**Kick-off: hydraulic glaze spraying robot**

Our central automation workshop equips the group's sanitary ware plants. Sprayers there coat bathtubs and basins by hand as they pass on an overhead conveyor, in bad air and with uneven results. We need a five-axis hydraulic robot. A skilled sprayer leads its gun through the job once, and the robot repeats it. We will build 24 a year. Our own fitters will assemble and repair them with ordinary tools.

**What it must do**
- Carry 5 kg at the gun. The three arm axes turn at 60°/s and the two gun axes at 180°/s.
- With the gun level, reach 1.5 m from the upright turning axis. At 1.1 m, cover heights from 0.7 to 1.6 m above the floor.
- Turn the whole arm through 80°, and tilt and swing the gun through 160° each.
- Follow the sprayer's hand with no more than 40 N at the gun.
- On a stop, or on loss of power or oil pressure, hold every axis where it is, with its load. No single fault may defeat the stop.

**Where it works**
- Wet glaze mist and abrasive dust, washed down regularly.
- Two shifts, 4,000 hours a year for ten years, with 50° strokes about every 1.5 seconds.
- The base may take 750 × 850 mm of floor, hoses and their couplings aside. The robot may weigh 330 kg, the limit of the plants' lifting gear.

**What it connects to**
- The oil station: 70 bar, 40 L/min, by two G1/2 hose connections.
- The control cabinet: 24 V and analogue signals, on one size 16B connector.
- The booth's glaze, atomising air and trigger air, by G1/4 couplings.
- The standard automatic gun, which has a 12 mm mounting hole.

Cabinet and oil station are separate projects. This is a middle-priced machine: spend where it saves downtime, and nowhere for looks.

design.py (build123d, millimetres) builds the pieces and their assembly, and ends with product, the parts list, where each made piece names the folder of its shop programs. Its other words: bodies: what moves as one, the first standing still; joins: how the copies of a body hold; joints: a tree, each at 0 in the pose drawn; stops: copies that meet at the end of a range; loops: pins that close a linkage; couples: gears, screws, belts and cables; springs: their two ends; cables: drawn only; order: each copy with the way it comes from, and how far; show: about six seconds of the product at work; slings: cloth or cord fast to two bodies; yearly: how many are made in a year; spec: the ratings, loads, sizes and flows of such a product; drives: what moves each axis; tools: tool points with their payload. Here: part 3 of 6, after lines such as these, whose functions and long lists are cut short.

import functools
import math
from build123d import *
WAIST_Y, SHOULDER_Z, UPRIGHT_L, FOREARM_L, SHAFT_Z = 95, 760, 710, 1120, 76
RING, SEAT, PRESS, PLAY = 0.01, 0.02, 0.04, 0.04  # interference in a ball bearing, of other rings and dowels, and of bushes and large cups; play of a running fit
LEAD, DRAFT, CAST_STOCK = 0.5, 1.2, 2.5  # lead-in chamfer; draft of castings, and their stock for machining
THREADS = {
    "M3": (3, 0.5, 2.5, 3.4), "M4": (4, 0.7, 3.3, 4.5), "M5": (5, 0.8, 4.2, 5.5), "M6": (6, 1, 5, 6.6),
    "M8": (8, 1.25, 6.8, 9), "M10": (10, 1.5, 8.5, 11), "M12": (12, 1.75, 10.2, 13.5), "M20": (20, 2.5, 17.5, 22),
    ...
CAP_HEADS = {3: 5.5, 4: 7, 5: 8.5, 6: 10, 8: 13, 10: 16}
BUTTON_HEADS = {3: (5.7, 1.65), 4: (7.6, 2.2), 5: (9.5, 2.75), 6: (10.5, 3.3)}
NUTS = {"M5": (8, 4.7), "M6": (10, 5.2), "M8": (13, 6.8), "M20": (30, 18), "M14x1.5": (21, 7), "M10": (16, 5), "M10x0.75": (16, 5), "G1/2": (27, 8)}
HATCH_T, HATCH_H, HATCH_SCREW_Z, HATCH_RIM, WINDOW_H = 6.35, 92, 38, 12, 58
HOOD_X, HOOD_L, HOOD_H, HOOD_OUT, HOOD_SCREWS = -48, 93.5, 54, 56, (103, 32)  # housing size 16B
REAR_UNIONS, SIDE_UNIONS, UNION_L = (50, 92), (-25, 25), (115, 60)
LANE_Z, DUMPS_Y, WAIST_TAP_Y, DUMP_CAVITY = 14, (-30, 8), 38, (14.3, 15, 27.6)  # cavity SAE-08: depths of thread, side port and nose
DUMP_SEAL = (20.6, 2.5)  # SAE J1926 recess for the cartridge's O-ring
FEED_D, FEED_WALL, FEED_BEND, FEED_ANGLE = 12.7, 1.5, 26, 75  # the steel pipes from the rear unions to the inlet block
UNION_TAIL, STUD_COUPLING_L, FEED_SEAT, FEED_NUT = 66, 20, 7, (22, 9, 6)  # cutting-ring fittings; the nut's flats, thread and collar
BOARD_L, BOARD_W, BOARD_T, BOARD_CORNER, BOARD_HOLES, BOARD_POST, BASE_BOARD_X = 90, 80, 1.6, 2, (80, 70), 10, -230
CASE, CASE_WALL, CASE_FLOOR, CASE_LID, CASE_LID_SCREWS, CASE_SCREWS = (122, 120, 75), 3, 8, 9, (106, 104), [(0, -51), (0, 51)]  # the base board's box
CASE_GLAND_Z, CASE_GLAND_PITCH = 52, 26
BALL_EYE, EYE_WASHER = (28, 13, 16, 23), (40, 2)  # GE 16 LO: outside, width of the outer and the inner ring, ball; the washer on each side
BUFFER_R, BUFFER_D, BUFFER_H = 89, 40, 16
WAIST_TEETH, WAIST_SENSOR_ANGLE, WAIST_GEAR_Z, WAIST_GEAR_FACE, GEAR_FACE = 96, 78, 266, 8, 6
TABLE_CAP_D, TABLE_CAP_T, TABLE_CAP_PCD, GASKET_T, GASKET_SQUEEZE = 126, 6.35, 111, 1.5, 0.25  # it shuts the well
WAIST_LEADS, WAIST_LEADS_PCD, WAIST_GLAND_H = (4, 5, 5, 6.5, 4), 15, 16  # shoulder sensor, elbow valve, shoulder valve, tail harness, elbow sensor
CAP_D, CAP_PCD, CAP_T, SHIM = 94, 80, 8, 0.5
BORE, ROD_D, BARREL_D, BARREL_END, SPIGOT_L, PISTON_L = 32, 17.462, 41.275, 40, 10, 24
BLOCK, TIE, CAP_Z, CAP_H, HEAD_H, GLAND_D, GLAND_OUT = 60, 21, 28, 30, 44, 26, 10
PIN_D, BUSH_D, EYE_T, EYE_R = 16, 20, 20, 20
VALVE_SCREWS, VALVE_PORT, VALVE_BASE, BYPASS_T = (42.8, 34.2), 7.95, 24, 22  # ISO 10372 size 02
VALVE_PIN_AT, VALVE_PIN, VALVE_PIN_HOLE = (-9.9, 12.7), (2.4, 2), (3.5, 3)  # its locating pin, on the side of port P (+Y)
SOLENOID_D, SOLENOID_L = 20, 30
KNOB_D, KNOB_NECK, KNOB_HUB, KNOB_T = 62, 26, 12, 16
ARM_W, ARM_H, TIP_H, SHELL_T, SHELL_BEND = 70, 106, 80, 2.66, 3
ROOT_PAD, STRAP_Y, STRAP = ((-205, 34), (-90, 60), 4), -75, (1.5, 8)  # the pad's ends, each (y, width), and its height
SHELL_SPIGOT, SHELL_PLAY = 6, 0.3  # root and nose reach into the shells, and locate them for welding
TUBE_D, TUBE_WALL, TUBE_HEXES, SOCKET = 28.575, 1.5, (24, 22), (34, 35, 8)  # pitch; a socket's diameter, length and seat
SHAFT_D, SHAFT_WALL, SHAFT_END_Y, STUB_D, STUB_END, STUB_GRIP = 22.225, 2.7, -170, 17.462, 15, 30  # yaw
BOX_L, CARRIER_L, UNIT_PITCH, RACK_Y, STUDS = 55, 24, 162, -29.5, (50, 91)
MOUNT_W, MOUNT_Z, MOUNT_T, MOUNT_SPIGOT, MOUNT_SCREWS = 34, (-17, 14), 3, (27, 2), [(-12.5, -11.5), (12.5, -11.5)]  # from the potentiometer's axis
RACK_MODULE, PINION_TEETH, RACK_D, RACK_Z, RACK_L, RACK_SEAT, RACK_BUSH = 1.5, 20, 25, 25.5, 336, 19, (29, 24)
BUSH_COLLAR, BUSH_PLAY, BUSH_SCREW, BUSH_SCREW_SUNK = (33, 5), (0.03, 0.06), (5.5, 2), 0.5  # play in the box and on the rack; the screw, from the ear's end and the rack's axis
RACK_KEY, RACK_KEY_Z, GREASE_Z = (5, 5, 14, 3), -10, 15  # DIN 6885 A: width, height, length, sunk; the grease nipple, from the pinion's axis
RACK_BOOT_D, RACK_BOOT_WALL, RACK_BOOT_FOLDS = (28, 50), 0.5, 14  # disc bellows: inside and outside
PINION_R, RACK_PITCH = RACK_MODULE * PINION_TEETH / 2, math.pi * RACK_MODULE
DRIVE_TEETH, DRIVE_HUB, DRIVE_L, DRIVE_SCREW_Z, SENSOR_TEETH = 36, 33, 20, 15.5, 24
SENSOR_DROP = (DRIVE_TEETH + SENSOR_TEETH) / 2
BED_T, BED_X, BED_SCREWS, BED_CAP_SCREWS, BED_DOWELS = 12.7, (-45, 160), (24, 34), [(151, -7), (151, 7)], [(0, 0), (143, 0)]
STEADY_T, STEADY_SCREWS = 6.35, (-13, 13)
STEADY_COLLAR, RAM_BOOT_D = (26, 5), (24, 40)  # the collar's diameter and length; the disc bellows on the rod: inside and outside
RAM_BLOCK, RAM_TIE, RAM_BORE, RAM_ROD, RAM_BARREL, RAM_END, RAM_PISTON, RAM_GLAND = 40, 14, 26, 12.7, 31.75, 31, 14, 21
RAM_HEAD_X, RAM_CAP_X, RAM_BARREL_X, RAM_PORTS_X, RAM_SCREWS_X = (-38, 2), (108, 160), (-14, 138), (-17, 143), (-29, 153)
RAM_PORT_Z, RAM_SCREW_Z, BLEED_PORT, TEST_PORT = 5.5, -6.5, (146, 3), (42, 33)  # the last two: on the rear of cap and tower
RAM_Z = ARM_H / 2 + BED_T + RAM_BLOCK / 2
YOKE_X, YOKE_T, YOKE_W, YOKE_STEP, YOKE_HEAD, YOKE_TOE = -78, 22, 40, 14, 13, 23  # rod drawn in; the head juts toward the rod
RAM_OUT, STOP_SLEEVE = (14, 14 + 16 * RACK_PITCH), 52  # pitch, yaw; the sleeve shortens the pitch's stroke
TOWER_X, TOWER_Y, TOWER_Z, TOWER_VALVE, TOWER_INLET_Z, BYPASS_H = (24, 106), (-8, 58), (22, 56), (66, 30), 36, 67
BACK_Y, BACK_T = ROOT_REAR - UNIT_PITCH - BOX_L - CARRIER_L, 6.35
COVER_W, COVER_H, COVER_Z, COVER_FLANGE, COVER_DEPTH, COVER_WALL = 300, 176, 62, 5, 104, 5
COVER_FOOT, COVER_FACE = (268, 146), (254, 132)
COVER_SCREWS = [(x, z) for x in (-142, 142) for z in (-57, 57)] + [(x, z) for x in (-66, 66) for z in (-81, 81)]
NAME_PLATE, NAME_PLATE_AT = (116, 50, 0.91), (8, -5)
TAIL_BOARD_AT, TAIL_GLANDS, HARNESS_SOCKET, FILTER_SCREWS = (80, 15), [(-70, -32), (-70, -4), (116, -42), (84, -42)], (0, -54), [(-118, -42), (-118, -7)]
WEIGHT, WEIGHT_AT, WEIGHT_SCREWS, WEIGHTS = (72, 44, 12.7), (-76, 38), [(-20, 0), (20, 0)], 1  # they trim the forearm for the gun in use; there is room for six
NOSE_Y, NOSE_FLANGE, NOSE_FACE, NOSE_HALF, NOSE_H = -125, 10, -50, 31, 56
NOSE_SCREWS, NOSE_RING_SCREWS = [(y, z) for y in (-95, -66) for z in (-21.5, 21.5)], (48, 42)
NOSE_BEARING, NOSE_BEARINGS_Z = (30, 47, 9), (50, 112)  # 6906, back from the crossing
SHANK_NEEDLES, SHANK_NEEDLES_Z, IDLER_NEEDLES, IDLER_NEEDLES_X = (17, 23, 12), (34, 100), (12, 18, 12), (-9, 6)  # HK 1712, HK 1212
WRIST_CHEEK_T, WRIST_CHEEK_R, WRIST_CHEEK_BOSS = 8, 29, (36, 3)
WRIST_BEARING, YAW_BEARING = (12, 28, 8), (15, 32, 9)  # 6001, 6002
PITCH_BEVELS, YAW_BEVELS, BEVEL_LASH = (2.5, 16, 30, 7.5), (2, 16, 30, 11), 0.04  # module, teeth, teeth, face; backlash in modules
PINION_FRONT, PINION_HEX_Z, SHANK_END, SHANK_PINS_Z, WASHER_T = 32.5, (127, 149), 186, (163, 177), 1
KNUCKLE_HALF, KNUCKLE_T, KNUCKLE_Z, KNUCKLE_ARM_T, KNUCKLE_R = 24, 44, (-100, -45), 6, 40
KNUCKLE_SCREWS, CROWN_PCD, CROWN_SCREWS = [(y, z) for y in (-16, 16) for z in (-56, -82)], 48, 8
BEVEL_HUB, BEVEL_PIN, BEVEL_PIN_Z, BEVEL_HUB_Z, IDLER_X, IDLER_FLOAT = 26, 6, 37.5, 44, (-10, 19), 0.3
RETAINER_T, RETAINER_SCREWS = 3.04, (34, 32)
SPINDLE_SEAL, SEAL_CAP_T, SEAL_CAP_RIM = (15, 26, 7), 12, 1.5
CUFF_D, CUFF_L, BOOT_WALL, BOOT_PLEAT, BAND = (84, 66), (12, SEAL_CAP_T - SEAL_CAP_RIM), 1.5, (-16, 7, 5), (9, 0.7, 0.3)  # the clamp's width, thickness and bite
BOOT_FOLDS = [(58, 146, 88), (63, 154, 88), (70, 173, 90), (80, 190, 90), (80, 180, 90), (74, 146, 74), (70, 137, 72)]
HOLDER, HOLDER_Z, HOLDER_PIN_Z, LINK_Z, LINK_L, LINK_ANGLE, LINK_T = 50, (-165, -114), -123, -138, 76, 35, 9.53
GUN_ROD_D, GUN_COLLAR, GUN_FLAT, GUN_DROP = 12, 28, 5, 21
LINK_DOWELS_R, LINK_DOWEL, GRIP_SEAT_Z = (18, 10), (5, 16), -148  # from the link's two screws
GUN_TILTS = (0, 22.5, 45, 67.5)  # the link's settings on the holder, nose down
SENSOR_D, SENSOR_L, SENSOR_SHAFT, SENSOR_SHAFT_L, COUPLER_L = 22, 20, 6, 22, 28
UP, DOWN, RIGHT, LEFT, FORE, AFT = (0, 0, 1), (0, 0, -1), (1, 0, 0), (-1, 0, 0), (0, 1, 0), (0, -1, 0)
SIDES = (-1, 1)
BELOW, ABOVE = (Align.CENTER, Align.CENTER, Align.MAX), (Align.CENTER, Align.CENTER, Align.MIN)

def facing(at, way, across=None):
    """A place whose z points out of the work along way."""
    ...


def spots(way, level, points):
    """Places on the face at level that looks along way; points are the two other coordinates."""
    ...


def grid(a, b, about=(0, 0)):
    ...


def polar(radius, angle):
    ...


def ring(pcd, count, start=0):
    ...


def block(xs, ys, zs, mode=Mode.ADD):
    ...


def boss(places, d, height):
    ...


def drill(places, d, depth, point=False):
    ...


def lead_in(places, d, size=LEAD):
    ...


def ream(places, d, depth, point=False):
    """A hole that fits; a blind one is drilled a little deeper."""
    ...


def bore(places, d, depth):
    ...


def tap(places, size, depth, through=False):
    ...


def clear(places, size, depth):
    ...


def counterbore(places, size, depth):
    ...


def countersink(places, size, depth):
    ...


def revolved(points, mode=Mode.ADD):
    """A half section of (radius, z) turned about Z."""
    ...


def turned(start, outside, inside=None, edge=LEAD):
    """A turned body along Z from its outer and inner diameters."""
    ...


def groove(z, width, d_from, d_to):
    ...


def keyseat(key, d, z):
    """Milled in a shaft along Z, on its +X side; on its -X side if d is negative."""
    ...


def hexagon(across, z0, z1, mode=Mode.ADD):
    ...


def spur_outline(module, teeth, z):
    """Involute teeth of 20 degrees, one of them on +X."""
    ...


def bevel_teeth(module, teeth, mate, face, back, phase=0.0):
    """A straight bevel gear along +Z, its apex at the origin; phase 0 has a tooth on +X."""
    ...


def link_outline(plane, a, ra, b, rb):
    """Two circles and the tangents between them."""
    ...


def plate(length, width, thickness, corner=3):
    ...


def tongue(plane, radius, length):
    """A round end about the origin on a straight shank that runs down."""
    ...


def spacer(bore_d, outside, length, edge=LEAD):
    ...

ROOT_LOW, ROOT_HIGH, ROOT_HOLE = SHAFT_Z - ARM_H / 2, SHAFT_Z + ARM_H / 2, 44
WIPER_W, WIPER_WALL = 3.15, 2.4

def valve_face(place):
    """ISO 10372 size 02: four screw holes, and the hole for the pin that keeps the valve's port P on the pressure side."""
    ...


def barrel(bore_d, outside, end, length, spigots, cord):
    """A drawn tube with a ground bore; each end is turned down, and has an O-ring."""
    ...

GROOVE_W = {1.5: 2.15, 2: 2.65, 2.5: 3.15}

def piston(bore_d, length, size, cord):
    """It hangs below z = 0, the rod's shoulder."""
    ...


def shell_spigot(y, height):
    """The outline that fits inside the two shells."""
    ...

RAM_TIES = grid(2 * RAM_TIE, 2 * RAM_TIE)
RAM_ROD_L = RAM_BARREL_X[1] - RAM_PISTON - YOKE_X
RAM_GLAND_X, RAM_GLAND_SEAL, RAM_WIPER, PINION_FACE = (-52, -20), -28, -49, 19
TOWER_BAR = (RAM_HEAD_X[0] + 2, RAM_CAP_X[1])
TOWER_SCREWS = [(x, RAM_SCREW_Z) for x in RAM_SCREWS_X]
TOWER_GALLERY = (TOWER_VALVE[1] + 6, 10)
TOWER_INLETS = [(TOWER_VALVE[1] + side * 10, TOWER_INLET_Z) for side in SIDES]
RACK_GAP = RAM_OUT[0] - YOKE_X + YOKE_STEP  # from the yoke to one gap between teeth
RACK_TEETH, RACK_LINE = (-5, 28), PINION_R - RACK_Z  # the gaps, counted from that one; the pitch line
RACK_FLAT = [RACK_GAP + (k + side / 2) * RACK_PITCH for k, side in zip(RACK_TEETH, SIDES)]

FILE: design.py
def make_rack():
    """Z runs from the yoke toward the box; the teeth look along -X, and so does the key that clocks them in the yoke."""
    line, slope = RACK_LINE, math.tan(math.radians(20))
    half = lambda x: RACK_PITCH / 4 + 0.05 + (line - x) * slope
    root, tip = line + 1.25 * RACK_MODULE, line - RACK_MODULE
    with BuildPart() as rack:
        turned(-YOKE_T - 18, [(10, -RACK_SEAT - 3.15), (7.8, -RACK_SEAT), (RACK_D - PLAY, RACK_L)], edge=1)
        block((-RACK_D, tip), (-RACK_D, RACK_D), RACK_FLAT, Mode.SUBTRACT)
        with BuildSketch(Plane.XZ):
            with Locations(*[(0, RACK_GAP + k * RACK_PITCH) for k in range(RACK_TEETH[0], RACK_TEETH[1] + 1)]):
                Polygon((root, half(root)), (tip - 0.5, half(tip - 0.5)), (tip - 0.5, -half(tip - 0.5)), (root, -half(root)), align=None)
        extrude(amount=RACK_D, both=True, mode=Mode.SUBTRACT)
        keyseat(RACK_KEY, -RACK_D, RACK_KEY_Z)
    return rack.part


NOTCH_REACH, NOTCH_DEPTH = RACK_D / 2 + RACK_KEY[1] - RACK_KEY[3] + 0.1, RACK_SEAT - 1


def key_notch(seat, toward):
    """Milled beside the rack's seat, on the side of its teeth."""
    with BuildSketch(Plane(seat), mode=Mode.PRIVATE) as outline:
        SlotCenterPoint((toward * NOTCH_REACH / 2, 0), (toward * NOTCH_REACH, 0), RACK_KEY[0])
    extrude(outline.sketch, -NOTCH_DEPTH, mode=Mode.SUBTRACT)


def yoke_block(side):
    """The rod bears on its head at the origin; the rack's seat is set back, which leaves room for the closed bellows."""
    rack_z, back = side * RACK_Z - RAM_Z, -YOKE_STEP - YOKE_T
    seat = facing((-YOKE_STEP, 0, rack_z), RIGHT)
    with BuildPart() as yoke:
        block((back, -YOKE_STEP), (-YOKE_W / 2, YOKE_W / 2), (rack_z - YOKE_TOE, YOKE_HEAD))
        block((-YOKE_STEP, 0), (-YOKE_W / 2, YOKE_W / 2), (-YOKE_HEAD, YOKE_HEAD))
        counterbore(spots(LEFT, back, [(0, 0)]), "M6", -back)
        bore([seat], RACK_D - PLAY - PRESS, RACK_SEAT)
        clear([seat], "M10", YOKE_T)
        key_notch(seat, -side)
    return yoke.part


def make_pitch_yoke():
    return yoke_block(-1)


def make_yaw_yoke():
    return yoke_block(1)


def make_ram_bed():
    with BuildPart() as bed:
        block(BED_X, (-25, 25), (0, BED_T))
        counterbore(spots(UP, BED_T, grid(*BED_SCREWS)), "M6", BED_T)
        clear(spots(UP, BED_T, BED_CAP_SCREWS), "M6", BED_T)
        ream(spots(UP, BED_T, BED_DOWELS), 6 + SEAT, BED_T)
        tap(spots(LEFT, BED_X[0], [(y, BED_T / 2) for y in STEADY_SCREWS]), "M5", 12)
    return bed.part


def make_ram_steady():
    """It stands on the bed's end, and holds the cylinder by its gland; its collar seats the rod's bellows. The origin is the rod's axis; its X points down."""
    with BuildPart() as steady:
        extrude(tongue(Plane((0, 0, 0), FORE, UP), RAM_BLOCK / 2, RAM_BLOCK / 2 + BED_T), STEADY_T)
        boss([Pos(0, 0, STEADY_T)], *STEADY_COLLAR)
        ream(spots(UP, STEADY_T + STEADY_COLLAR[1], [(0, 0)]), RAM_GLAND + 2 * PLAY, STEADY_T + STEADY_COLLAR[1])
        clear(spots(UP, STEADY_T, [((RAM_BLOCK + BED_T) / 2, y) for y in STEADY_SCREWS]), "M5", STEADY_T)
    return steady.part


def ram_block(xs, port_x, screw_x):
    """An end block of a wrist cylinder, along X, with its port and screw toward the manifold."""
    half = RAM_BLOCK / 2
    block(xs, (-half, half), (-half, half))
    port = spots(FORE, half, [(port_x, RAM_PORT_Z)])
    drill(port, 4.5, half - 2, point=True)
    drill(port, 9, 1.2)  # O-ring 6 x 1.5
    tap(spots(FORE, half, [(screw_x, RAM_SCREW_Z)]), "M4", 8)


def make_ram_head():
    with BuildPart() as head:
        ram_block(RAM_HEAD_X, RAM_PORTS_X[0], RAM_SCREWS_X[0])
        mouth = spots(RIGHT, RAM_HEAD_X[1], [(0, 0)])
        bore(mouth, RAM_END, RAM_HEAD_X[1] - RAM_BARREL_X[0])
        drill(mouth, RAM_GLAND + 2, RAM_HEAD_X[1] - RAM_GLAND_X[1] + 2)
        ream(mouth, RAM_GLAND, RAM_BLOCK)
        lead_in(spots(RIGHT, RAM_GLAND_X[1] - 2, [(0, 0)]), RAM_GLAND, 0.3)
        clear(spots(RIGHT, RAM_HEAD_X[1], RAM_TIES), "M5", RAM_BLOCK)
    return head.part


def make_ram_cap():
    with BuildPart() as cap:
        ram_block(RAM_CAP_X, RAM_PORTS_X[1], RAM_SCREWS_X[1])
        mouth = spots(LEFT, RAM_CAP_X[0], [(0, 0)])
        bore(mouth, RAM_END, RAM_BARREL_X[1] - RAM_CAP_X[0])
        drill(mouth, 14, RAM_PORTS_X[1] - RAM_CAP_X[0] + 1, point=True)
        bleed = spots(AFT, -RAM_BLOCK / 2, [BLEED_PORT])
        tap(bleed, "G1/8", 8)
        drill(bleed, 4.5, RAM_BLOCK / 2, point=True)
        tap(spots(LEFT, RAM_CAP_X[0], RAM_TIES), "M5", 14)
        tap(spots(DOWN, -RAM_BLOCK / 2, BED_CAP_SCREWS), "M6", 9)
        ream(spots(DOWN, -RAM_BLOCK / 2, BED_DOWELS[1:]), 6 - SEAT, 7, point=True)
    return cap.part


def make_ram_barrel():
    (x0, x1) = RAM_BARREL_X
    return barrel(RAM_BORE, RAM_BARREL, RAM_END, x1 - x0, (RAM_HEAD_X[1] - x0 + 1, x1 - RAM_CAP_X[0] + 1), 1.5)


def make_ram_gland():
    x0, x1 = RAM_GLAND_X
    with BuildPart() as gland:
        turned(x0, [(RAM_GLAND + PRESS, x1 - 2), (RAM_GLAND + 1.8, x1)], [(RAM_ROD + PLAY, x1)], 0.3)
        groove(RAM_GLAND_SEAL, GROOVE_W[1.5], RAM_GLAND - 2.4, RAM_GLAND + 1)
        groove((x0 + x1) / 2, GROOVE_W[2], 12, RAM_ROD + 3.3)
        groove(RAM_WIPER, WIPER_W, 12, RAM_ROD + 2 * WIPER_WALL)
    return gland.part


def make_ram_piston():
    return piston(RAM_BORE, RAM_PISTON, "M8", 2)


def make_stop_sleeve():
    """On the pitch rod, against the piston; it lands on the gland."""
    with BuildPart() as stop:
        turned(0, [(18, STOP_SLEEVE)], [(RAM_ROD + 0.1, STOP_SLEEVE)], 0.3)
    return stop.part


def make_ram_rod():
    with BuildPart() as rod:
        turned(2 - RAM_PISTON, [(8, -2.65), (6.2, 0), (RAM_ROD, RAM_ROD_L)], edge=0.8)
        tap(spots(UP, RAM_ROD_L, [(0, 0)]), "M6", 14)
    return rod.part


TOWER_FACE = Pos(*TOWER_VALVE, TOWER_Z[1])


def make_ram_manifold():
    """A bar before the cylinder joins its two ports to the tower that carries the valves. Pressure comes in by the front inlet, and return leaves by the rear one."""
    half, (vx, vy) = RAM_BLOCK / 2, TOWER_VALVE
    with BuildPart() as body:
        block(TOWER_BAR, (half, TOWER_Y[1]), (1 - half, half))
        block(TOWER_X, (half, TOWER_Y[1]), (half, TOWER_Z[0]))
        block(TOWER_X, TOWER_Y, TOWER_Z)
        valve_face(TOWER_FACE)
        for side, way, end, port_x in zip(SIDES, (LEFT, RIGHT), TOWER_BAR, RAM_PORTS_X):
            x = vx + side * VALVE_PORT
            gallery, riser = spots(way, end, [TOWER_GALLERY]), spots(DOWN, 1 - half, [(x, vy)])
            tap(gallery, "G1/4", 9, through=True)
            drill(gallery, 11.8, abs(end - x) - 2, point=True)
            tap(riser, "G1/8", 8)
            drill(riser, 8.8, TOWER_Z[1] + half - 12, point=True)
            drill(spots(UP, TOWER_Z[1], [(x, vy)]), 4.8, 14, point=True)
            drill(spots(AFT, half, [(port_x, RAM_PORT_Z)]), 4.5, TOWER_GALLERY[0] - half, point=True)
            drill(spots(UP, TOWER_Z[1], [(vx, vy + side * VALVE_PORT)]), 4.8, TOWER_Z[1] - TOWER_INLET_Z + 4, point=True)
        inlets = spots(LEFT, TOWER_X[0], TOWER_INLETS)
        tap(inlets, "G1/8", 10)
        drill(inlets, 5.5, vx - TOWER_X[0] + 3, point=True)
        gauge = spots(AFT, TOWER_Y[0], [TEST_PORT])
        tap(gauge, "G1/8", 8)
        drill(gauge, 4.5, TOWER_INLETS[0][0] - TOWER_Y[0], point=True)
        counterbore(spots(FORE, TOWER_Y[1], TOWER_SCREWS), "M4", TOWER_Y[1] - half)
    return body.part


def make_back_plate():
    """Its Y is the forearm's z, counted from the cover's middle."""
    up = SHAFT_Z - COVER_Z
    with BuildPart() as back:
        plate(COVER_W, COVER_H, BACK_T)
        face = lambda points: spots(UP, BACK_T, points)
        clear(face(grid(*STUDS, (0, up))), "M8", BACK_T)
        with BuildSketch():
            with Locations((0, up - SENSOR_DROP + sum(MOUNT_Z) / 2)):
                RectangleRounded(MOUNT_W + 1, MOUNT_Z[1] - MOUNT_Z[0] + 2, 1)
        extrude(amount=BACK_T, mode=Mode.SUBTRACT)
        tap(face(COVER_SCREWS), "M5", BACK_T, through=True)
        tap(face(grid(*BOARD_HOLES, TAIL_BOARD_AT)), "M3", BACK_T, through=True)
        tap(face([*TAIL_GLANDS, HARNESS_SOCKET]), "M16x1.5", BACK_T, through=True)
        tap(face([(WEIGHT_AT[0] + x, WEIGHT_AT[1] + y) for x, y in WEIGHT_SCREWS]), "M8", BACK_T, through=True)
        clear(face(FILTER_SCREWS), "M6", BACK_T)
    return back.part


def make_balance_weight():
    with BuildPart() as weight:
        plate(*WEIGHT)
        clear(spots(UP, WEIGHT[2], WEIGHT_SCREWS), "M8", WEIGHT[2])
    return weight.part


def cover_body(wall, start):
    (w0, h0), (w1, h1) = COVER_FOOT, COVER_FACE
    with BuildPart() as body:
        for z, w, h in ((start, w0, h0), (COVER_DEPTH - wall, w1, h1)):
            with BuildSketch(Plane.XY.offset(z)):
                Rectangle(w - 2 * wall, h - 2 * wall)
        loft(ruled=True)
        fillet([e for e in body.edges() if e.center().Z > start + 1], 3)
    return body.part


def make_rear_cover():
    with BuildPart() as cover:
        plate(COVER_W, COVER_H, COVER_FLANGE)
        add(cover_body(0, COVER_FLANGE))
        fillet(cover.faces().filter_by(Axis.Z).sort_by(Axis.Z)[1].inner_wires()[0].edges(), 2)
        add(cover_body(COVER_WALL, 0), mode=Mode.SUBTRACT)
        clear(spots(UP, COVER_FLANGE, COVER_SCREWS), "M5", COVER_FLANGE)
    return cover.part


def make_cover_gasket():
    with BuildPart() as gasket:
        plate(COVER_W, COVER_H, GASKET_T)
        with BuildSketch():
            RectangleRounded(COVER_FOOT[0] - 2 * COVER_WALL, COVER_FOOT[1] - 2 * COVER_WALL, 3)
        extrude(amount=GASKET_T, mode=Mode.SUBTRACT)
        clear(spots(UP, GASKET_T, COVER_SCREWS), "M5", GASKET_T)
    return gasket.part


def make_name_plate():
    with BuildPart() as name_plate:
        plate(*NAME_PLATE, 1)
    return name_plate.part


# ---------------------------------------------------------------- wrist

WRIST_PIN_HALF, COLLAR_BAR, SPINDLE_BAR = NOSE_HALF + WRIST_BEARING[2], 15.875, 19.05
YAW_SEATS = (KNUCKLE_Z[0], KNUCKLE_Z[1] - 3 - YAW_BEARING[2])
NOSE_SEAT, NOSE_LIP = NOSE_BEARINGS_Z[1] + NOSE_BEARING[2], 42
CUFF_Y = NOSE_Y + NOSE_FLANGE + CUFF_L[0]


def make_wrist_nose():
    """Welded to the shells; it bears both bevel pinions, and carries the cheeks and the boot's rear cuff. All before its flange is machined after welding."""
    with BuildPart() as nose:
        with BuildSketch(Plane.XZ.offset(-NOSE_Y)):
            RectangleRounded(ARM_W, TIP_H, SHELL_T + SHELL_BEND)
        extrude(amount=-NOSE_FLANGE)
        extrude(shell_spigot(NOSE_Y, TIP_H), SHELL_SPIGOT, dir=AFT)
        boss(spots(AFT, CUFF_Y, [(0, 0)]), CUFF_D[0], CUFF_L[0])
        block((-NOSE_HALF, NOSE_HALF), (CUFF_Y, NOSE_FACE), (-NOSE_H / 2, NOSE_H / 2))
        bore(spots(FORE, NOSE_FACE, [(0, 0)]), NOSE_BEARING[1] - SEAT, NOSE_SEAT + NOSE_FACE)
        drill(spots(FORE, -NOSE_SEAT, [(0, 0)]), NOSE_LIP, SHELL_SPIGOT - NOSE_Y - NOSE_SEAT)
        tap(spots(FORE, NOSE_FACE, grid(*NOSE_RING_SCREWS)), "M3", 9)
        for side in SIDES:
            tap(spots((side, 0, 0), side * NOSE_HALF, NOSE_SCREWS), "M5", 11)
    return nose.part


def make_nose_retainer():
    with BuildPart() as retainer:
        plate(2 * NOSE_HALF - 1, NOSE_H, RETAINER_T)
        drill(spots(UP, RETAINER_T, [(0, 0)]), NOSE_LIP, RETAINER_T)
        countersink(spots(UP, RETAINER_T, grid(*NOSE_RING_SCREWS)), "M3", RETAINER_T)
    return retainer.part


def make_nose_spacer():
    return spacer(NOSE_BEARING[0], 34, NOSE_BEARINGS_Z[1] - NOSE_BEARINGS_Z[0] - NOSE_BEARING[2])


def make_wrist_cheek():
    """It carries one bearing of the pitch axis, inside the boot. Its X is the forearm's y; z = 0 is its inside."""
    with BuildPart() as cheek:
        extrude(tongue(Plane((0, 0, 0), AFT, UP), WRIST_CHEEK_R, -CUFF_Y), WRIST_CHEEK_T)
        fillet(cheek.edges().filter_by(Axis.Z).group_by(Axis.X)[0], 8)
        boss([Pos(0, 0, WRIST_CHEEK_T)], *WRIST_CHEEK_BOSS)
        bore(spots(DOWN, 0, [(0, 0)]), WRIST_BEARING[1] - SEAT, WRIST_BEARING[2])
        drill(spots(DOWN, 0, [(0, 0)]), 24, WRIST_BEARING[2] + 1)
        countersink(spots(UP, WRIST_CHEEK_T, NOSE_SCREWS), "M5", WRIST_CHEEK_T)
    return cheek.part


def make_knuckle():
    low, high = KNUCKLE_Z
    with BuildPart() as knuckle:
        block((-KNUCKLE_HALF, KNUCKLE_HALF), (-KNUCKLE_T / 2, KNUCKLE_T / 2), KNUCKLE_Z)
        bore(spots(DOWN, low, [(0, 0)]), YAW_BEARING[1] - SEAT, high - low - 3)
        drill(spots(UP, high, [(0, 0)]), 28, 4)
        tap(spots(DOWN, low, grid(*RETAINER_SCREWS)), "M3", 10)
        for side in SIDES:
            tap(spots((side, 0, 0), side * KNUCKLE_HALF, KNUCKLE_SCREWS), "M4", 10)
    return knuckle.part


def make_knuckle_arm():
    """Its Y is the knuckle's z; z = 0 is its inside. Its rim keeps the boot off the teeth; the right one takes the crown wheel's screws."""
    end = KNUCKLE_SCREWS[1][1] - 8
    with BuildPart() as arm:
        with BuildSketch() as outline:
            Circle(KNUCKLE_R)
            Rectangle(KNUCKLE_T, -end, align=(Align.CENTER, Align.MAX))
            fillet([v for v in outline.vertices() if end < v.Y < 0 and abs(v.X) > 1], 8)
        extrude(amount=KNUCKLE_ARM_T)
        boss([Pos(0, 0, KNUCKLE_ARM_T)], 15.5, NOSE_HALF - KNUCKLE_HALF - KNUCKLE_ARM_T)
        ream(spots(UP, NOSE_HALF - KNUCKLE_HALF, [(0, 0)]), WRIST_BEARING[0] - SEAT, NOSE_HALF)
        countersink(spots(UP, KNUCKLE_ARM_T, KNUCKLE_SCREWS + ring(CROWN_PCD, CROWN_SCREWS)), "M4", KNUCKLE_ARM_T)
    return arm.part


def make_wrist_pin():
    """The idler's needles run on it. The teeth push the idler out against the crown wheel, and the collar limits its float."""
    d = WRIST_BEARING[0] + RING
    with BuildPart() as pin:
        turned(-WRIST_PIN_HALF, [(d, -KNUCKLE_HALF), (COLLAR_BAR, IDLER_X[0] - IDLER_FLOAT - WASHER_T), (d, WRIST_PIN_HALF)])
    return pin.part


def make_gun_spindle():
    d, _, width = YAW_BEARING
    with BuildPart() as spindle:
        turned(HOLDER_PIN_Z - 8, [(d + RING, YAW_SEATS[0] + width), (SPINDLE_BAR, YAW_SEATS[1]), (d + RING, -22)])
        ream(spots(RIGHT, d, [(0, -BEVEL_PIN_Z)]), BEVEL_PIN - SEAT, 2 * d)
        ream(spots(RIGHT, d, [(0, HOLDER_PIN_Z)]), BEVEL_PIN, 2 * d)
    return spindle.part


def make_bearing_retainer():
    """It holds the lower bearing in and the spindle's lip seal, and seats the boot's front cuff behind a rim."""
    d, outside, _ = SPINDLE_SEAL
    with BuildPart() as retainer:
        turned(0, [(CUFF_D[1] + BOOT_WALL, SEAL_CAP_RIM), (CUFF_D[1], SEAL_CAP_T)], [(d + 1, SEAL_CAP_RIM), (outside - PRESS, SEAL_CAP_T)], 0.3)
        countersink(spots(DOWN, 0, grid(*RETAINER_SCREWS)), "M3", SEAL_CAP_T)
    return retainer.part

def make_gun_holder():
    """The link's dowel enters one of four holes, which aims the gun for the ware, and its screw clamps it there.
    The teaching grip screws into the right side, and is taken off for spraying."""
    settings = [polar(LINK_DOWELS_R[0], -LINK_ANGLE - tilt) for tilt in GUN_TILTS]
    with BuildPart() as holder:
        block((-HOLDER / 2, HOLDER / 2), (-HOLDER / 2, HOLDER / 2), HOLDER_Z)
        fillet(holder.edges().filter_by(Axis.Z), 4)
        bore(spots(UP, HOLDER_Z[1], [(0, 0)]), YAW_BEARING[0], HOLDER_Z[1] - HOLDER_PIN_Z + 9)
        for side in SIDES:
            drill(spots((side, 0, 0), side * HOLDER / 2, [(0, HOLDER_PIN_Z)]), 8, 10)
        ream(spots(RIGHT, HOLDER / 2 - 10, [(0, HOLDER_PIN_Z)]), BEVEL_PIN - SEAT, HOLDER - 18)
        tap(spots(LEFT, -HOLDER / 2, [(0, LINK_Z)]), "M8", 14)
        ream(spots(LEFT, -HOLDER / 2, [(y, LINK_Z + z) for y, z in settings]), LINK_DOWEL[0] + SEAT, 9, point=True)
        tap(spots(RIGHT, HOLDER / 2, [(0, GRIP_SEAT_Z)]), "M10", 16)
    return holder.part


LINK_DOWELS = [(LINK_DOWELS_R[0], 0), (LINK_L - LINK_DOWELS_R[1], 0)]


def make_gun_link():
    with BuildPart() as link:
        extrude(link_outline(Plane.XY, (0, 0), 14, (LINK_L, 0), 12), LINK_T)
        clear(spots(UP, LINK_T, [(0, 0), (LINK_L, 0)]), "M8", LINK_T)
        ream(spots(UP, LINK_T, LINK_DOWELS), LINK_DOWEL[0] - SEAT, LINK_T)
    return link.part


GUN_FLAT_Z = (HOLDER / 2 - 5, HOLDER / 2 + 5)


def make_gun_rod():
    """The gun's set screw bears on the flat."""
    with BuildPart() as rod:
        turned(0, [(GUN_COLLAR, HOLDER / 2 - 17), (GUN_ROD_D - PLAY, HOLDER / 2 + 20)])
        block((GUN_FLAT, GUN_ROD_D), (-GUN_ROD_D, GUN_ROD_D), GUN_FLAT_Z, Mode.SUBTRACT)
        tap(spots(DOWN, 0, [(0, 0)]), "M8", 13)
        ream(spots(DOWN, 0, [polar(LINK_DOWELS_R[1], 90 - LINK_ANGLE)]), LINK_DOWEL[0] + SEAT, HOLDER / 2 - 17)
    return rod.part


# ---------------------------------------------------------------- bought parts

def shank(d, length):
    tip = min(0.12 * d, 0.6)
    return [(d / 2, 0), (d / 2, tip - length), (d / 2 - tip, -length), (0, -length)]


@functools.cache
def cap_screw(d, length):
    r = CAP_HEADS[d] / 2
    with BuildPart() as screw:
        revolved([(0, d), (0.9 * r, d), (r, 0.9 * d), (r, 0), *shank(d, length)])
        hexagon(0.8 * d, 0.45 * d, d, Mode.SUBTRACT)
    return screw.part


@functools.cache
def button_screw(d, length, flange=0):
    across, height = BUTTON_HEADS.get(d, (14, 5.4))
    rim = [(across / 2, 1.5), (flange / 2, 1), (flange / 2, 0)] if flange else [(across / 2, 0.15 * height), (across / 2, 0)]
    with BuildPart() as screw:
        revolved([(0, height), (0.2 * across, height), (0.38 * across, 0.65 * height), *rim, *shank(d, length)])
        hexagon(0.6 * d, 0.35 * height, height, Mode.SUBTRACT)
    return screw.part


@functools.cache
def flat_screw(d, length):
    with BuildPart() as screw:
        revolved([(0, 0), (1.12 * d, 0), (d / 2, -0.62 * d), *shank(d, length)[1:]])
        hexagon(0.6 * d, -0.4 * d, 0, Mode.SUBTRACT)
    return screw.part


@functools.cache
def set_screw(d, length, socket=True):
    with BuildPart() as screw:
        revolved([(0, 0), *shank(d, length)])
        if socket:
            hexagon(0.5 * d, -0.39 * min(length, 1.6 * d), 0, Mode.SUBTRACT)
    return screw.part


def shoulder_screw(length):
    with BuildPart() as screw:
        turned(-length - 16, [(10, -length), (12 - PLAY, 0), (18, 9)])
        hexagon(6, 4, 9, Mode.SUBTRACT)
    return screw.part


@functools.cache
def nut(size):
    across, height = NUTS[size]
    d, r = THREADS[size][0], 0.6 * across
    with BuildPart() as body:
        hexagon(across, 0, height)
        edge = 0.6 * (r - across / 2)
        revolved([(d / 2, 0), (across / 2, 0), (r, edge), (r, height - edge), (across / 2, height), (d / 2, height)], Mode.INTERSECT)
    return body.part


@functools.cache
def dowel(d, length):
    with BuildPart() as pin:
        turned(0, [(d, length)], edge=0.1 * d)
    return pin.part


@functools.cache
def o_ring(inside, cord):
    with BuildPart() as seal:
        Torus((inside + cord) / 2, cord / 2)
    return seal.part


@functools.cache
def sleeve(inside, outside, length, flange=None):
    with BuildPart() as bush:
        turned(0, [flange, (outside, length)] if flange else [(outside, length)], [(inside, length)], min(0.4, (outside - inside) / 8))
    return bush.part


def e_clip():
    with BuildPart() as clip:
        turned(0, [(23, 1.3)], [(12, 1.3)], 0)
        block((0, 23), (-5.1, 5.1), (0, 1.3), Mode.SUBTRACT)
    return clip.part


@functools.cache
def bearing(sizes, taper=False):
    """Inner and outer ring; a taper bearing's rollers are drawn with its cone, whose wide end is on top"""
    d, outside, width = sizes
    a, b, wall = d / 2, outside / 2, (outside - d) / 2
    low, high = (a + 0.55 * wall, a + 0.78 * wall) if taper else (a + 0.32 * wall,) * 2
    shield = [] if taper else [(b - 0.3 * wall, width), (b - 0.3 * wall, width - 0.3), (high, width - 0.3), (low, 0.3), (b - 0.3 * wall, 0.3), (b - 0.3 * wall, 0)]
    with BuildPart() as inner:
        revolved([(a, LEAD), (a + LEAD, 0), (low, 0), (high, width), (a + LEAD, width), (a, width - LEAD)])
    with BuildPart() as outer:
        revolved([(b - LEAD, 0), (b, LEAD), (b, width - LEAD), (b - LEAD, width), *(shield or [(high, width), (low, 0)])])
    return inner.part, outer.part


def ball_eye():
    """The inner and outer ring of a spherical plain bearing, about its middle."""
    outside, outer_w, inner_w, ball = BALL_EYE
    with BuildPart() as inner:
        Sphere(ball / 2)
        Cylinder(PIN_D / 2 + 1.4, inner_w)
        Cylinder(ball, inner_w, mode=Mode.INTERSECT)
        Cylinder(PIN_D / 2, inner_w, mode=Mode.SUBTRACT)
    with BuildPart() as outer:
        turned(-outer_w / 2, [(outside, outer_w / 2)])
        Sphere(ball / 2, mode=Mode.SUBTRACT)
    return inner.part, outer.part


def lip_seal(d, outside, width):
    a, b = d / 2, outside / 2
    with BuildPart() as seal:
        revolved([(b, 0), (b, width), (a + 1.5, width), (a, width / 2), (a + 1.5, width / 4), (a + 2.5, width - 2), (b - 1.5, width - 2), (b - 1.5, 0)])
    return seal.part


def shaft_nut():
    with BuildPart() as body:
        turned(0, [(105, 15)], [(80, 15)], 1.5)
        with PolarLocations(52.5, 4):
            Box(7, 8, 40, mode=Mode.SUBTRACT)
    return body.part


def shim(inside, outside, thickness=SHIM):
    with BuildPart() as washer:
        turned(0, [(outside - 0.2, thickness)], [(inside + 0.2, thickness)], 0)
    return washer.part


def circlip(groove_d, outside):
    with BuildPart() as clip:
        turned(0, [(outside, 1.5)], [(groove_d, 1.5)], 0)
        block((0, outside), (-2, 2), (0, 1.5), Mode.SUBTRACT)
    return clip.part


def needle_bush(sizes):
    d, outside, width = sizes
    return sleeve(d + PLAY, outside + PRESS, width)


def spring_pin(d, length):
    return sleeve(0.6 * d, d + PRESS, length)


def wiper(rod_d):
    """Its lip looks along +Z."""
    r, half = rod_d / 2, WIPER_W / 2
    with BuildPart() as scraper:
        revolved([(r + 0.8, -half), (r + WIPER_WALL, -half), (r + WIPER_WALL, half), (r - 0.5, half)])
    return scraper.part


def parallel_key(width, height, length):
    with BuildPart() as key:
        with BuildSketch(Plane.YZ):
            SlotOverall(length, width, rotation=90)
        extrude(amount=height)
    return key.part


def buffer():
    with BuildPart() as body:
        turned(-10, [(8, 0), (BUFFER_D, BUFFER_H)], edge=1)
    return body.part


def board_post():
    with BuildPart() as post:
        hexagon(5.5, 0, BOARD_POST)
        revolved([(0, 0), *shank(3, 4.5)])
        drill([Pos(0, 0, BOARD_POST)], 3, 7)
    return post.part


@functools.cache
def sensor():
    """A potentiometer: its case, and its shaft along +Z."""
    with BuildPart() as case:
        turned(-SENSOR_L, [(SENSOR_D, 0), (10, 10)], [(0, -10), (SENSOR_SHAFT + PLAY, 10)], 0)
        boss(spots(DOWN, -SENSOR_L, [(0, 0)]), 9, 4)  # terminals
    with BuildPart() as shaft:
        turned(-9.95, [(SENSOR_SHAFT, SENSOR_SHAFT_L)], edge=0.3)
    return case.part, shaft.part


def sensor_gear():
    """Its two halves, which a spring turns against each other, are drawn as one"""
    hub, height = 14, 11
    with BuildPart() as gear:
        extrude(spur_outline(1, SENSOR_TEETH, 0), GEAR_FACE)
        Cylinder(hub / 2, height, align=ABOVE)
        ream(spots(UP, height, [(0, 0)]), SENSOR_SHAFT + 0.02, height)
        tap([SENSOR_GEAR_SCREW], "M3", 6, through=True)
    return gear.part


SENSOR_GEAR_SCREW = facing((0, 7, 8.5), FORE)


def hexagon_bolt(length):
    with BuildPart() as bolt:
        revolved([(0, 0), *shank(6, length)])
        hexagon(10, 0, 4)
    return bolt.part


def knob():
    with BuildPart() as body:
        turned(0, [(KNOB_NECK, KNOB_HUB), (KNOB_D, KNOB_HUB + KNOB_T)], edge=0)
        fillet(body.edges().filter_by(GeomType.CIRCLE).group_by(SortBy.RADIUS)[-1], 5)
        drill([facing((0, 0, 0), DOWN)], 10, 21)
    return body.part


def knurled_nut():
    with BuildPart() as body:
        turned(0, [(20, 3), (36, 12)], [(10, 12)], 1)
    return body.part


def bellows(length, across, folds, plain):
    """Its cuffs are stretched onto gland and rod."""
    neck, wall, r = 6, 1.5, across / 2
    step = (length - plain - 12) / (2 * folds)
    outside = ([(GLAND_D / 2 + 3, 0), (GLAND_D / 2 + 3, neck), (r - 1, neck), (r - 1, plain)] + [(2 * r / 3 if k % 2 else r, plain + k * step) for k in range(1, 2 * folds + 1)]
               + [(ROD_D / 2 + 3, length - 7), (ROD_D / 2 + 3, length)])
    inside = ([(0.485 * GLAND_D, 0), (0.485 * GLAND_D, neck + wall), (r - 1 - 2 * wall, neck + wall)] + [(radius - 2 * wall, z) for radius, z in outside[3:-2]]
              + [(0.485 * ROD_D, length - 9), (0.485 * ROD_D, length)])
    with BuildPart() as boot:
        revolved(outside + inside[::-1])
    return boot.part


def disc_bellows(length, collar=BUSH_COLLAR, rod_d=RACK_D, across=RACK_BOOT_D):
    """Thin discs, joined at their rims; its cuffs are stretched onto a collar, z = 0, and onto the rack or rod."""
    (collar_d, cuff), wall, folds = collar, RACK_BOOT_WALL, RACK_BOOT_FOLDS
    step, wide, narrow = (length - 2 * cuff) / (2 * folds), 0.485 * collar_d, 0.485 * rod_d
    pleats = [(across[k % 2] / 2 - 2 * wall * (k % 2), cuff + k * step) for k in range(1, 2 * folds)]
    inside = [(wide, 0), (wide, cuff), *pleats, (narrow, length - cuff), (narrow, length)]
    outside = [(wide + 3, 0), (wide + 3, cuff), *[(r + 2 * wall, z) for r, z in pleats], (narrow + 3, length - cuff), (narrow + 3, length)]
    with BuildPart() as boot:
        revolved(outside + inside[::-1])
    return boot.part


def boot_rows():
    """From the rear cuff to the front one: near side, far side, width, and fullness (2 is round)."""
    ends = [(middle - d / 2 - BOOT_WALL, middle + d / 2 + BOOT_WALL, d + 2 * BOOT_WALL, 2) for middle, d in zip((-KNUCKLE_Z[0], -CUFF_Y), CUFF_D)]
    folds, rows = [*[(*fold, 4) for fold in BOOT_FOLDS], ends[1]], ends[:1]
    for fold in folds:
        rows += [(*[(a + b) / 2 + out for a, b, out in zip(rows[-1], fold, BOOT_PLEAT)], 4), fold]
    return rows


def boot_sections(inset):
    rows, sections = boot_rows(), []
    for k, (near, far, width, full) in enumerate(rows):
        fan = Pos(0, CUFF_Y, KNUCKLE_Z[0]) * Rot(90 - 90 * min(max((k - 0.75) / (len(rows) - 2.5), 0), 1), 0, 0)  # it flares at once behind each cuff
        outline = [(x, y, (abs(x) ** full + abs(y) ** full) ** (-1 / full)) for x, y in ring(2, 24)]
        points = [Vector(x * r * (width / 2 - inset), (near + far) / 2 + y * r * ((far - near) / 2 - inset)) for x, y, r in outline]
        sections.append(fan * Edge.make_spline(points, periodic=True, parameters=list(range(len(points) + 1))))
    return [Pos(0, -CUFF_L[0], 0) * sections[0], Pos(0, -2, 0) * sections[0], *sections[1:], Pos(0, 0, -CUFF_L[1]) * sections[-1]]


def wrist_boot():
    """It is drawn bent, in the wrist's frame; its folds hold the slack for the whole pitch range."""
    sections = boot_sections(0) + boot_sections(BOOT_WALL)[::-1]
    with BuildPart() as boot:
        add(Solid(Shell([Face.make_surface_from_curves(a, b) for a, b in zip(sections, sections[1:] + sections[:1])])))
    return boot.part


def band_clamp(seat_d):
    """Its worm's housing lies on +X."""
    width, thickness, bite = BAND
    r = seat_d / 2 + BOOT_WALL - bite
    with BuildPart() as clamp:
        Cylinder(r + thickness, width)
        block((r - 1, r + 8), (-9, 9), (-width / 2, width / 2))
        boss([facing((r + 4.5, 9, 0), FORE)], 7, 5)
        Cylinder(r, width, mode=Mode.SUBTRACT)
    return clamp.part


def servo_valve():
    """Its port face is z = 0; the torque motor's cap overhangs toward the plug at +X."""
    top = VALVE_BASE + 24
    with BuildPart() as valve:
        block((-30, 30), (-22.5, 22.5), (0, VALVE_BASE))
        block((-32, 54), (-22.5, 22.5), (VALVE_BASE, top))
        fillet(valve.edges().group_by(Axis.Z)[-1], 4)
        block((7, 13), (-24, 24), (VALVE_BASE, top + 1.5))  # the cap's rib
        boss([facing((-32, 0, VALVE_BASE + 12), LEFT)], 11, 2)  # the null adjuster's plug
        block((-14, 4), (-22.5, -22), (VALVE_BASE + 2, top - 6), Mode.SUBTRACT)  # the label's recess
        clear(spots(DOWN, 0, grid(*VALVE_SCREWS)), "M4", VALVE_BASE)
        drill(spots(UP, top, grid(*VALVE_SCREWS)), 11.5, top - VALVE_BASE)
        boss([VALVE_PLUG], 14, 9)
        boss(spots(DOWN, 0, [VALVE_PIN_AT]), *VALVE_PIN)
    return valve.part


VALVE_PLUG = facing((54, 0, VALVE_BASE + 12), RIGHT)


def valve_plug():
    with BuildPart() as plug:
        turned(1, [(21, 13), (16, 26), (20, 42), (10, 52)], [(14, 10), (0, 52)], 0)
    return plug.part


SOLENOIDS = [facing((31, 0, BYPASS_T / 2), RIGHT), facing((0, 22.5, BYPASS_H / 2), FORE)]  # on an arm's valve and on a wrist's


def bypass_valve(length, width, height, solenoid):
    """It locks both work ports when the supply pressure falls. For teaching, its solenoid opens both to port T, on the cylinder's side of the locks,
    so that the rod's volume can leave and come back."""
    with BuildPart() as valve:
        block((-length / 2, length / 2), (22.5 - width, 22.5), (0, height))
        clear(spots(DOWN, 0, grid(*VALVE_SCREWS)), "M4", height)
        boss(spots(DOWN, 0, [VALVE_PIN_AT]), *VALVE_PIN)
        drill(spots(UP, height, [VALVE_PIN_AT]), *VALVE_PIN_HOLE)
        boss([solenoid], SOLENOID_D, SOLENOID_L)
        if height > BYPASS_T:
            block((-30, 30), (21.5 - width, 22.5 - width), (height - 45, height - 14))  # its rating plate
    return valve.part


def dump_valve():
    with BuildPart() as valve:
        turned(0.6 - DUMP_CAVITY[2], [(12.7 - PLAY, -11), (THREADS["3/4-16"][0], -DUMP_SEAL[1] + 0.2), (DUMP_SEAL[0] - PLAY, 0), (14, 10), (34, 52), (16, 60)])
        hexagon(22.2, 0, 8)
        block((0, 32), (-11, 11), (22, 46))
    return valve.part


@functools.cache
def port_plug(size):
    d = THREADS[size][0]
    with BuildPart() as plug:
        revolved([(0, 0), *shank(d, 7)])
        hexagon(0.5 * d, -4, 0, Mode.SUBTRACT)
    return plug.part


@functools.cache
def banjo(twin=False):
    with BuildPart() as fitting:
        turned(-8, [(THREADS["G1/8"][0], 0), (16, 15)])
        hexagon(14, 15, 20)
        boss([facing((-30 * twin, 0, 8), RIGHT)], 12, 30 + 30 * twin)
    return fitting.part


@functools.cache
def hose_end(size, thread, across, ferrule, length, tail=0):
    """A swaged hose end; with a tail it is a bulkhead union, and takes a hose on both sides."""
    d = THREADS[size][0]
    with BuildPart() as fitting:
        turned(-thread - tail, [(d - 3, -thread)] * bool(tail) + [(d, 0), (0.75 * ferrule, 0.45 * length), (ferrule, length)])
        hexagon(across, 0, 0.12 * length)
        hexagon(across, 0.18 * length, 0.38 * length)
    return fitting.part


def supply_union():
    """A hose end outside the plinth; its long tail takes a steel pipe."""
    with BuildPart() as union:
        add(hose_end("G1/2", 16, 30, 34, UNION_L[0]))
        turned(-UNION_TAIL, [(THREADS["M18x1.5"][0], 0)])
        drill(spots(DOWN, -UNION_TAIL, [(0, 0)]), FEED_D, FEED_SEAT)
        drill(spots(DOWN, -UNION_TAIL, [(0, 0)]), FEED_D - 2 * FEED_WALL, UNION_TAIL + UNION_L[0])
    return union.part


def stud_coupling():
    with BuildPart() as fitting:
        turned(-11, [(THREADS["G3/8"][0], 0), (THREADS["M18x1.5"][0], STUD_COUPLING_L)])
        hexagon(FEED_NUT[0], 0, 8)
        drill([Pos(0, 0, STUD_COUPLING_L)], FEED_D, FEED_SEAT)
        drill([Pos(0, 0, STUD_COUPLING_L)], FEED_D - 2 * FEED_WALL, 2 * STUD_COUPLING_L)
    return fitting.part


def pipe_nut():
    """With its cutting ring; z = 0 is the fitting's end."""
    across, threaded, collar = FEED_NUT
    with BuildPart() as body:
        hexagon(across, -threaded, collar)
        drill([Pos(0, 0, collar)], FEED_D, collar)
        drill([Pos(0, 0, 0)], THREADS["M18x1.5"][0], threaded)
    return body.part


SWITCH_LEAD = facing((0, -11, 24), AFT)


def pressure_switch():
    with BuildPart() as switch:
        turned(-8, [(THREADS["G1/8"][0], 0), (22, 32)])
        hexagon(22, 0, 8)
        boss([SWITCH_LEAD * Pos(0, 0, -2)], 9, 8)
    return switch.part


CASE_PORTS = [place for direction, level in ((FORE, CASE[1] / 2), (RIGHT, CASE[0] / 2))
              for place in spots(direction, level, [(k * CASE_GLAND_PITCH, CASE_GLAND_Z) for k in (-1, 0, 1)])]  # three sensors, three valves
CASE_HARNESS_PORT, CASE_RIM = facing((0, -CASE[1] / 2, CASE_GLAND_Z), AFT), CASE[2] - CASE_LID


def board_box():
    length, width, _ = CASE
    with BuildPart() as box:
        plate(length, width, CASE_RIM, 6)
        with BuildSketch(Plane.XY.offset(CASE_WALL)):
            Rectangle(length - 2 * CASE_WALL, width - 2 * CASE_WALL)
            with Locations(*grid(*CASE_LID_SCREWS)):
                Rectangle(12, 12, mode=Mode.SUBTRACT)
        extrude(amount=CASE_RIM, mode=Mode.SUBTRACT)
        boss(spots(UP, 0, grid(*BOARD_HOLES)), 8, CASE_FLOOR)
        boss(spots(UP, 0, CASE_SCREWS), 13, 15)
        tap(spots(UP, CASE_FLOOR, grid(*BOARD_HOLES)), "M3", 6, through=True)
        tap(spots(DOWN, 0, CASE_SCREWS), "M5", 12, through=True)
        tap(spots(UP, CASE_RIM, grid(*CASE_LID_SCREWS)), "M4", 10)
        tap([*CASE_PORTS, CASE_HARNESS_PORT], "M16x1.5", CASE_WALL, through=True)
    return box.part


def box_lid():
    """Its gasket lies in its rim, and is drawn with it"""
    length, width, _ = CASE
    with BuildPart() as lid:
        plate(length, width, CASE_LID, 6)
        with BuildSketch():
            Rectangle(length - 2 * CASE_WALL, width - 2 * CASE_WALL)
            with Locations(*grid(*CASE_LID_SCREWS)):
                Rectangle(12, 12, mode=Mode.SUBTRACT)
        extrude(amount=CASE_LID - CASE_WALL, mode=Mode.SUBTRACT)
        clear(spots(UP, CASE_LID, grid(*CASE_LID_SCREWS)), "M4", CASE_LID)
    return lid.part


def cable_gland(lead_d=5):
    with BuildPart() as gland:
        turned(-8, [(16, 7), (20, 17), (15, 22)], [(lead_d + 0.2, 22)])
        hexagon(19, 0, 3.5)
        drill([Pos(0, 0, 22)], lead_d + 0.2, 30)
    return gland.part


WAIST_LEAD_SPOTS = ring(WAIST_LEADS_PCD, len(WAIST_LEADS), 54)


def waist_gland():
    """Its slit rubber insert has a hole for each lead."""
    with BuildPart() as gland:
        turned(-7, [(THREADS["M32x1.5"][0], 0), (35, WAIST_GLAND_H)], edge=1)
        hexagon(36, 0, 5)
        for d, at in zip(WAIST_LEADS, WAIST_LEAD_SPOTS):
            drill([Pos(*at, WAIST_GLAND_H)], d + 0.1, 2 * WAIST_GLAND_H)
    return gland.part


def panel_socket():
    with BuildPart() as socket:
        turned(-8, [(16, 0), (14, 13)])
        hexagon(19, 0, 4)
    return socket.part


def socket_cap():
    with BuildPart() as cap:
        turned(0, [(18, 12)])
        drill([facing((0, 0, 0), DOWN)], 14, 10)
    return cap.part


def grease_nipple():
    with BuildPart() as nipple:
        turned(-5.5, [(6, 0), (4.5, 6), (6.5, 10)])
        hexagon(7, 0, 3)
    return nipple.part


def cable_clip():
    """Its foot lies on z = 0; the loop runs round the leads."""
    with BuildPart() as clip:
        with BuildSketch(Plane.XZ.offset(-6)):
            Rectangle(16, 12, align=(Align.CENTER, Align.MIN))
            with Locations((0, 16)):
                SlotOverall(25, 10)
                SlotOverall(22, 7, mode=Mode.SUBTRACT)
        extrude(amount=12)
        tap(spots(DOWN, 0, [(0, 0)]), "M5", 9, through=True)
    return clip.part


def strap():
    """In the forearm's frame; it holds the grip's lead to the root's right side."""
    (thickness, width), low = STRAP, 16
    with BuildPart() as tie:
        with BuildSketch(Plane.XZ.offset(-STRAP_Y)):
            with Locations((2, (low + ROOT_HIGH) / 2)):
                RectangleRounded(ARM_W + 4 + 2 * thickness, ROOT_HIGH - low + 2 * thickness, thickness + 0.5)
                RectangleRounded(ARM_W + 4, ROOT_HIGH - low, 0.5, mode=Mode.SUBTRACT)
        extrude(amount=width / 2, both=True)
    return tie.part


def connector_socket():
    with BuildPart() as socket:
        block((-42.8, 42.8), (-17.3, 17.3), (-HATCH_T - 16, 0))
        fillet(socket.edges().filter_by(Axis.Z), 3)
        block((-44, 44), (-18, 18), (0, 9))
    return socket.part


def connector_hood():
    """Z points out of the plinth; the conduit leaves downward."""
    half, flange = HOOD_H / 2, 4
    with BuildPart() as hood:
        plate(HOOD_SCREWS[0] + 11, HOOD_H, flange)
        with BuildSketch(Plane.YZ):
            Polygon((-half + 6, flange), (half, flange), (half - 5, HOOD_OUT - 14), (half - 15, HOOD_OUT), (-half + 6, HOOD_OUT), align=None)
        extrude(amount=HOOD_L / 2, both=True)
        fillet([edge for edge in hood.edges() if edge.center().Z > flange + 1], 6)
        block((-44.1, 44.1), (-18.1, 18.1), (0, 9), Mode.SUBTRACT)
        boss([HOOD_GLAND], 38, 8)
        clear(spots(UP, flange, grid(*HOOD_SCREWS)), "M4", flange)
    return hood.part


HOOD_GLAND = facing((0, 6 - HOOD_H / 2, 33), AFT)
FILTER_BOWL, FILTER_PORTS = (BACK_Y + 30, 42), [(BACK_Y + 22, -20), (BACK_Y + 22, 8)]
FILTER_OUTLETS = spots(FORE, BACK_Y + 46, grid(28, 28, (-136, -4)))


def line_filter():
    """In the forearm's frame; its head is screwed to the back plate."""
    face = FILTER_SCREWS[0][0] + 10
    with BuildPart() as body:
        with BuildSketch(Plane.XZ.offset(-BACK_Y)) as outline:
            Polygon((face, -38), (face, 62), (face - 20, 62), (face - 20, 26), (-172, 26), (-172, -16), (-150, -38), align=None)
        extrude(amount=-46)
        with Locations(facing((face - 20, *FILTER_BOWL), LEFT)):
            add(sleeve(8, 38, 58))
            Cylinder(5, 58, align=ABOVE)
        tap(spots(AFT, BACK_Y, [(x, COVER_Z + z) for x, z in FILTER_SCREWS]), "M6", 12)
        tap(spots(RIGHT, face, FILTER_PORTS) + FILTER_OUTLETS, "G1/8", 9)
    return body.part


def pitch_bevel_pinion():
    """Its hollow shank runs in the nose's two ball bearings, and holds the yaw pinion's needle bushes; a shim under its shoulder sets the mesh."""
    (module, teeth, mate, face), (d, _, _), (start, end) = PITCH_BEVELS, NOSE_BEARING, PINION_HEX_Z
    with BuildPart() as gear:
        bevel_teeth(module, teeth, mate, face, 40)
        turned(40, [(34, NOSE_BEARINGS_Z[0] - SHIM), (d + RING, start)])
        hexagon(TUBE_HEXES[0], start, end)
        groove(NOSE_SEAT + 0.8, 1.6, d - 1.4, d + 1)  # DIN 471 30
        drill(spots(DOWN, 0, [(0, 0)]), 27, PINION_FRONT)
        drill(spots(DOWN, 0, [(0, 0)]), SHANK_NEEDLES[1], SHANK_NEEDLES_Z[1] + SHANK_NEEDLES[2])
        drill(spots(DOWN, 0, [(0, 0)]), SHANK_NEEDLES[0] + 0.6, end)
    return gear.part


def crown_wheel():
    module, mate, teeth, face = PITCH_BEVELS
    with BuildPart() as gear:
        bevel_teeth(module, teeth, mate, face, KNUCKLE_HALF)
        drill(spots(DOWN, 0, [(0, 0)]), 58.5, IDLER_X[1] + WASHER_T)
        drill([Pos(0, 0, KNUCKLE_HALF)], WRIST_BEARING[0] + 0.03, KNUCKLE_HALF)
        tap(spots(UP, KNUCKLE_HALF, ring(CROWN_PCD, CROWN_SCREWS)), "M4", 5, through=True)
    return gear.part


def yaw_bevel_shaft():
    module, teeth, mate, face = YAW_BEVELS
    with BuildPart() as gear:
        bevel_teeth(module, teeth, mate, face, PINION_FRONT - WASHER_T)
        turned(PINION_FRONT - WASHER_T - 1, [(SHANK_NEEDLES[0], SHANK_END)])
        drill(spots(FORE, SHAFT_D, [(0, z) for z in SHANK_PINS_Z]), BEVEL_PIN, 2 * SHAFT_D)
    return gear.part
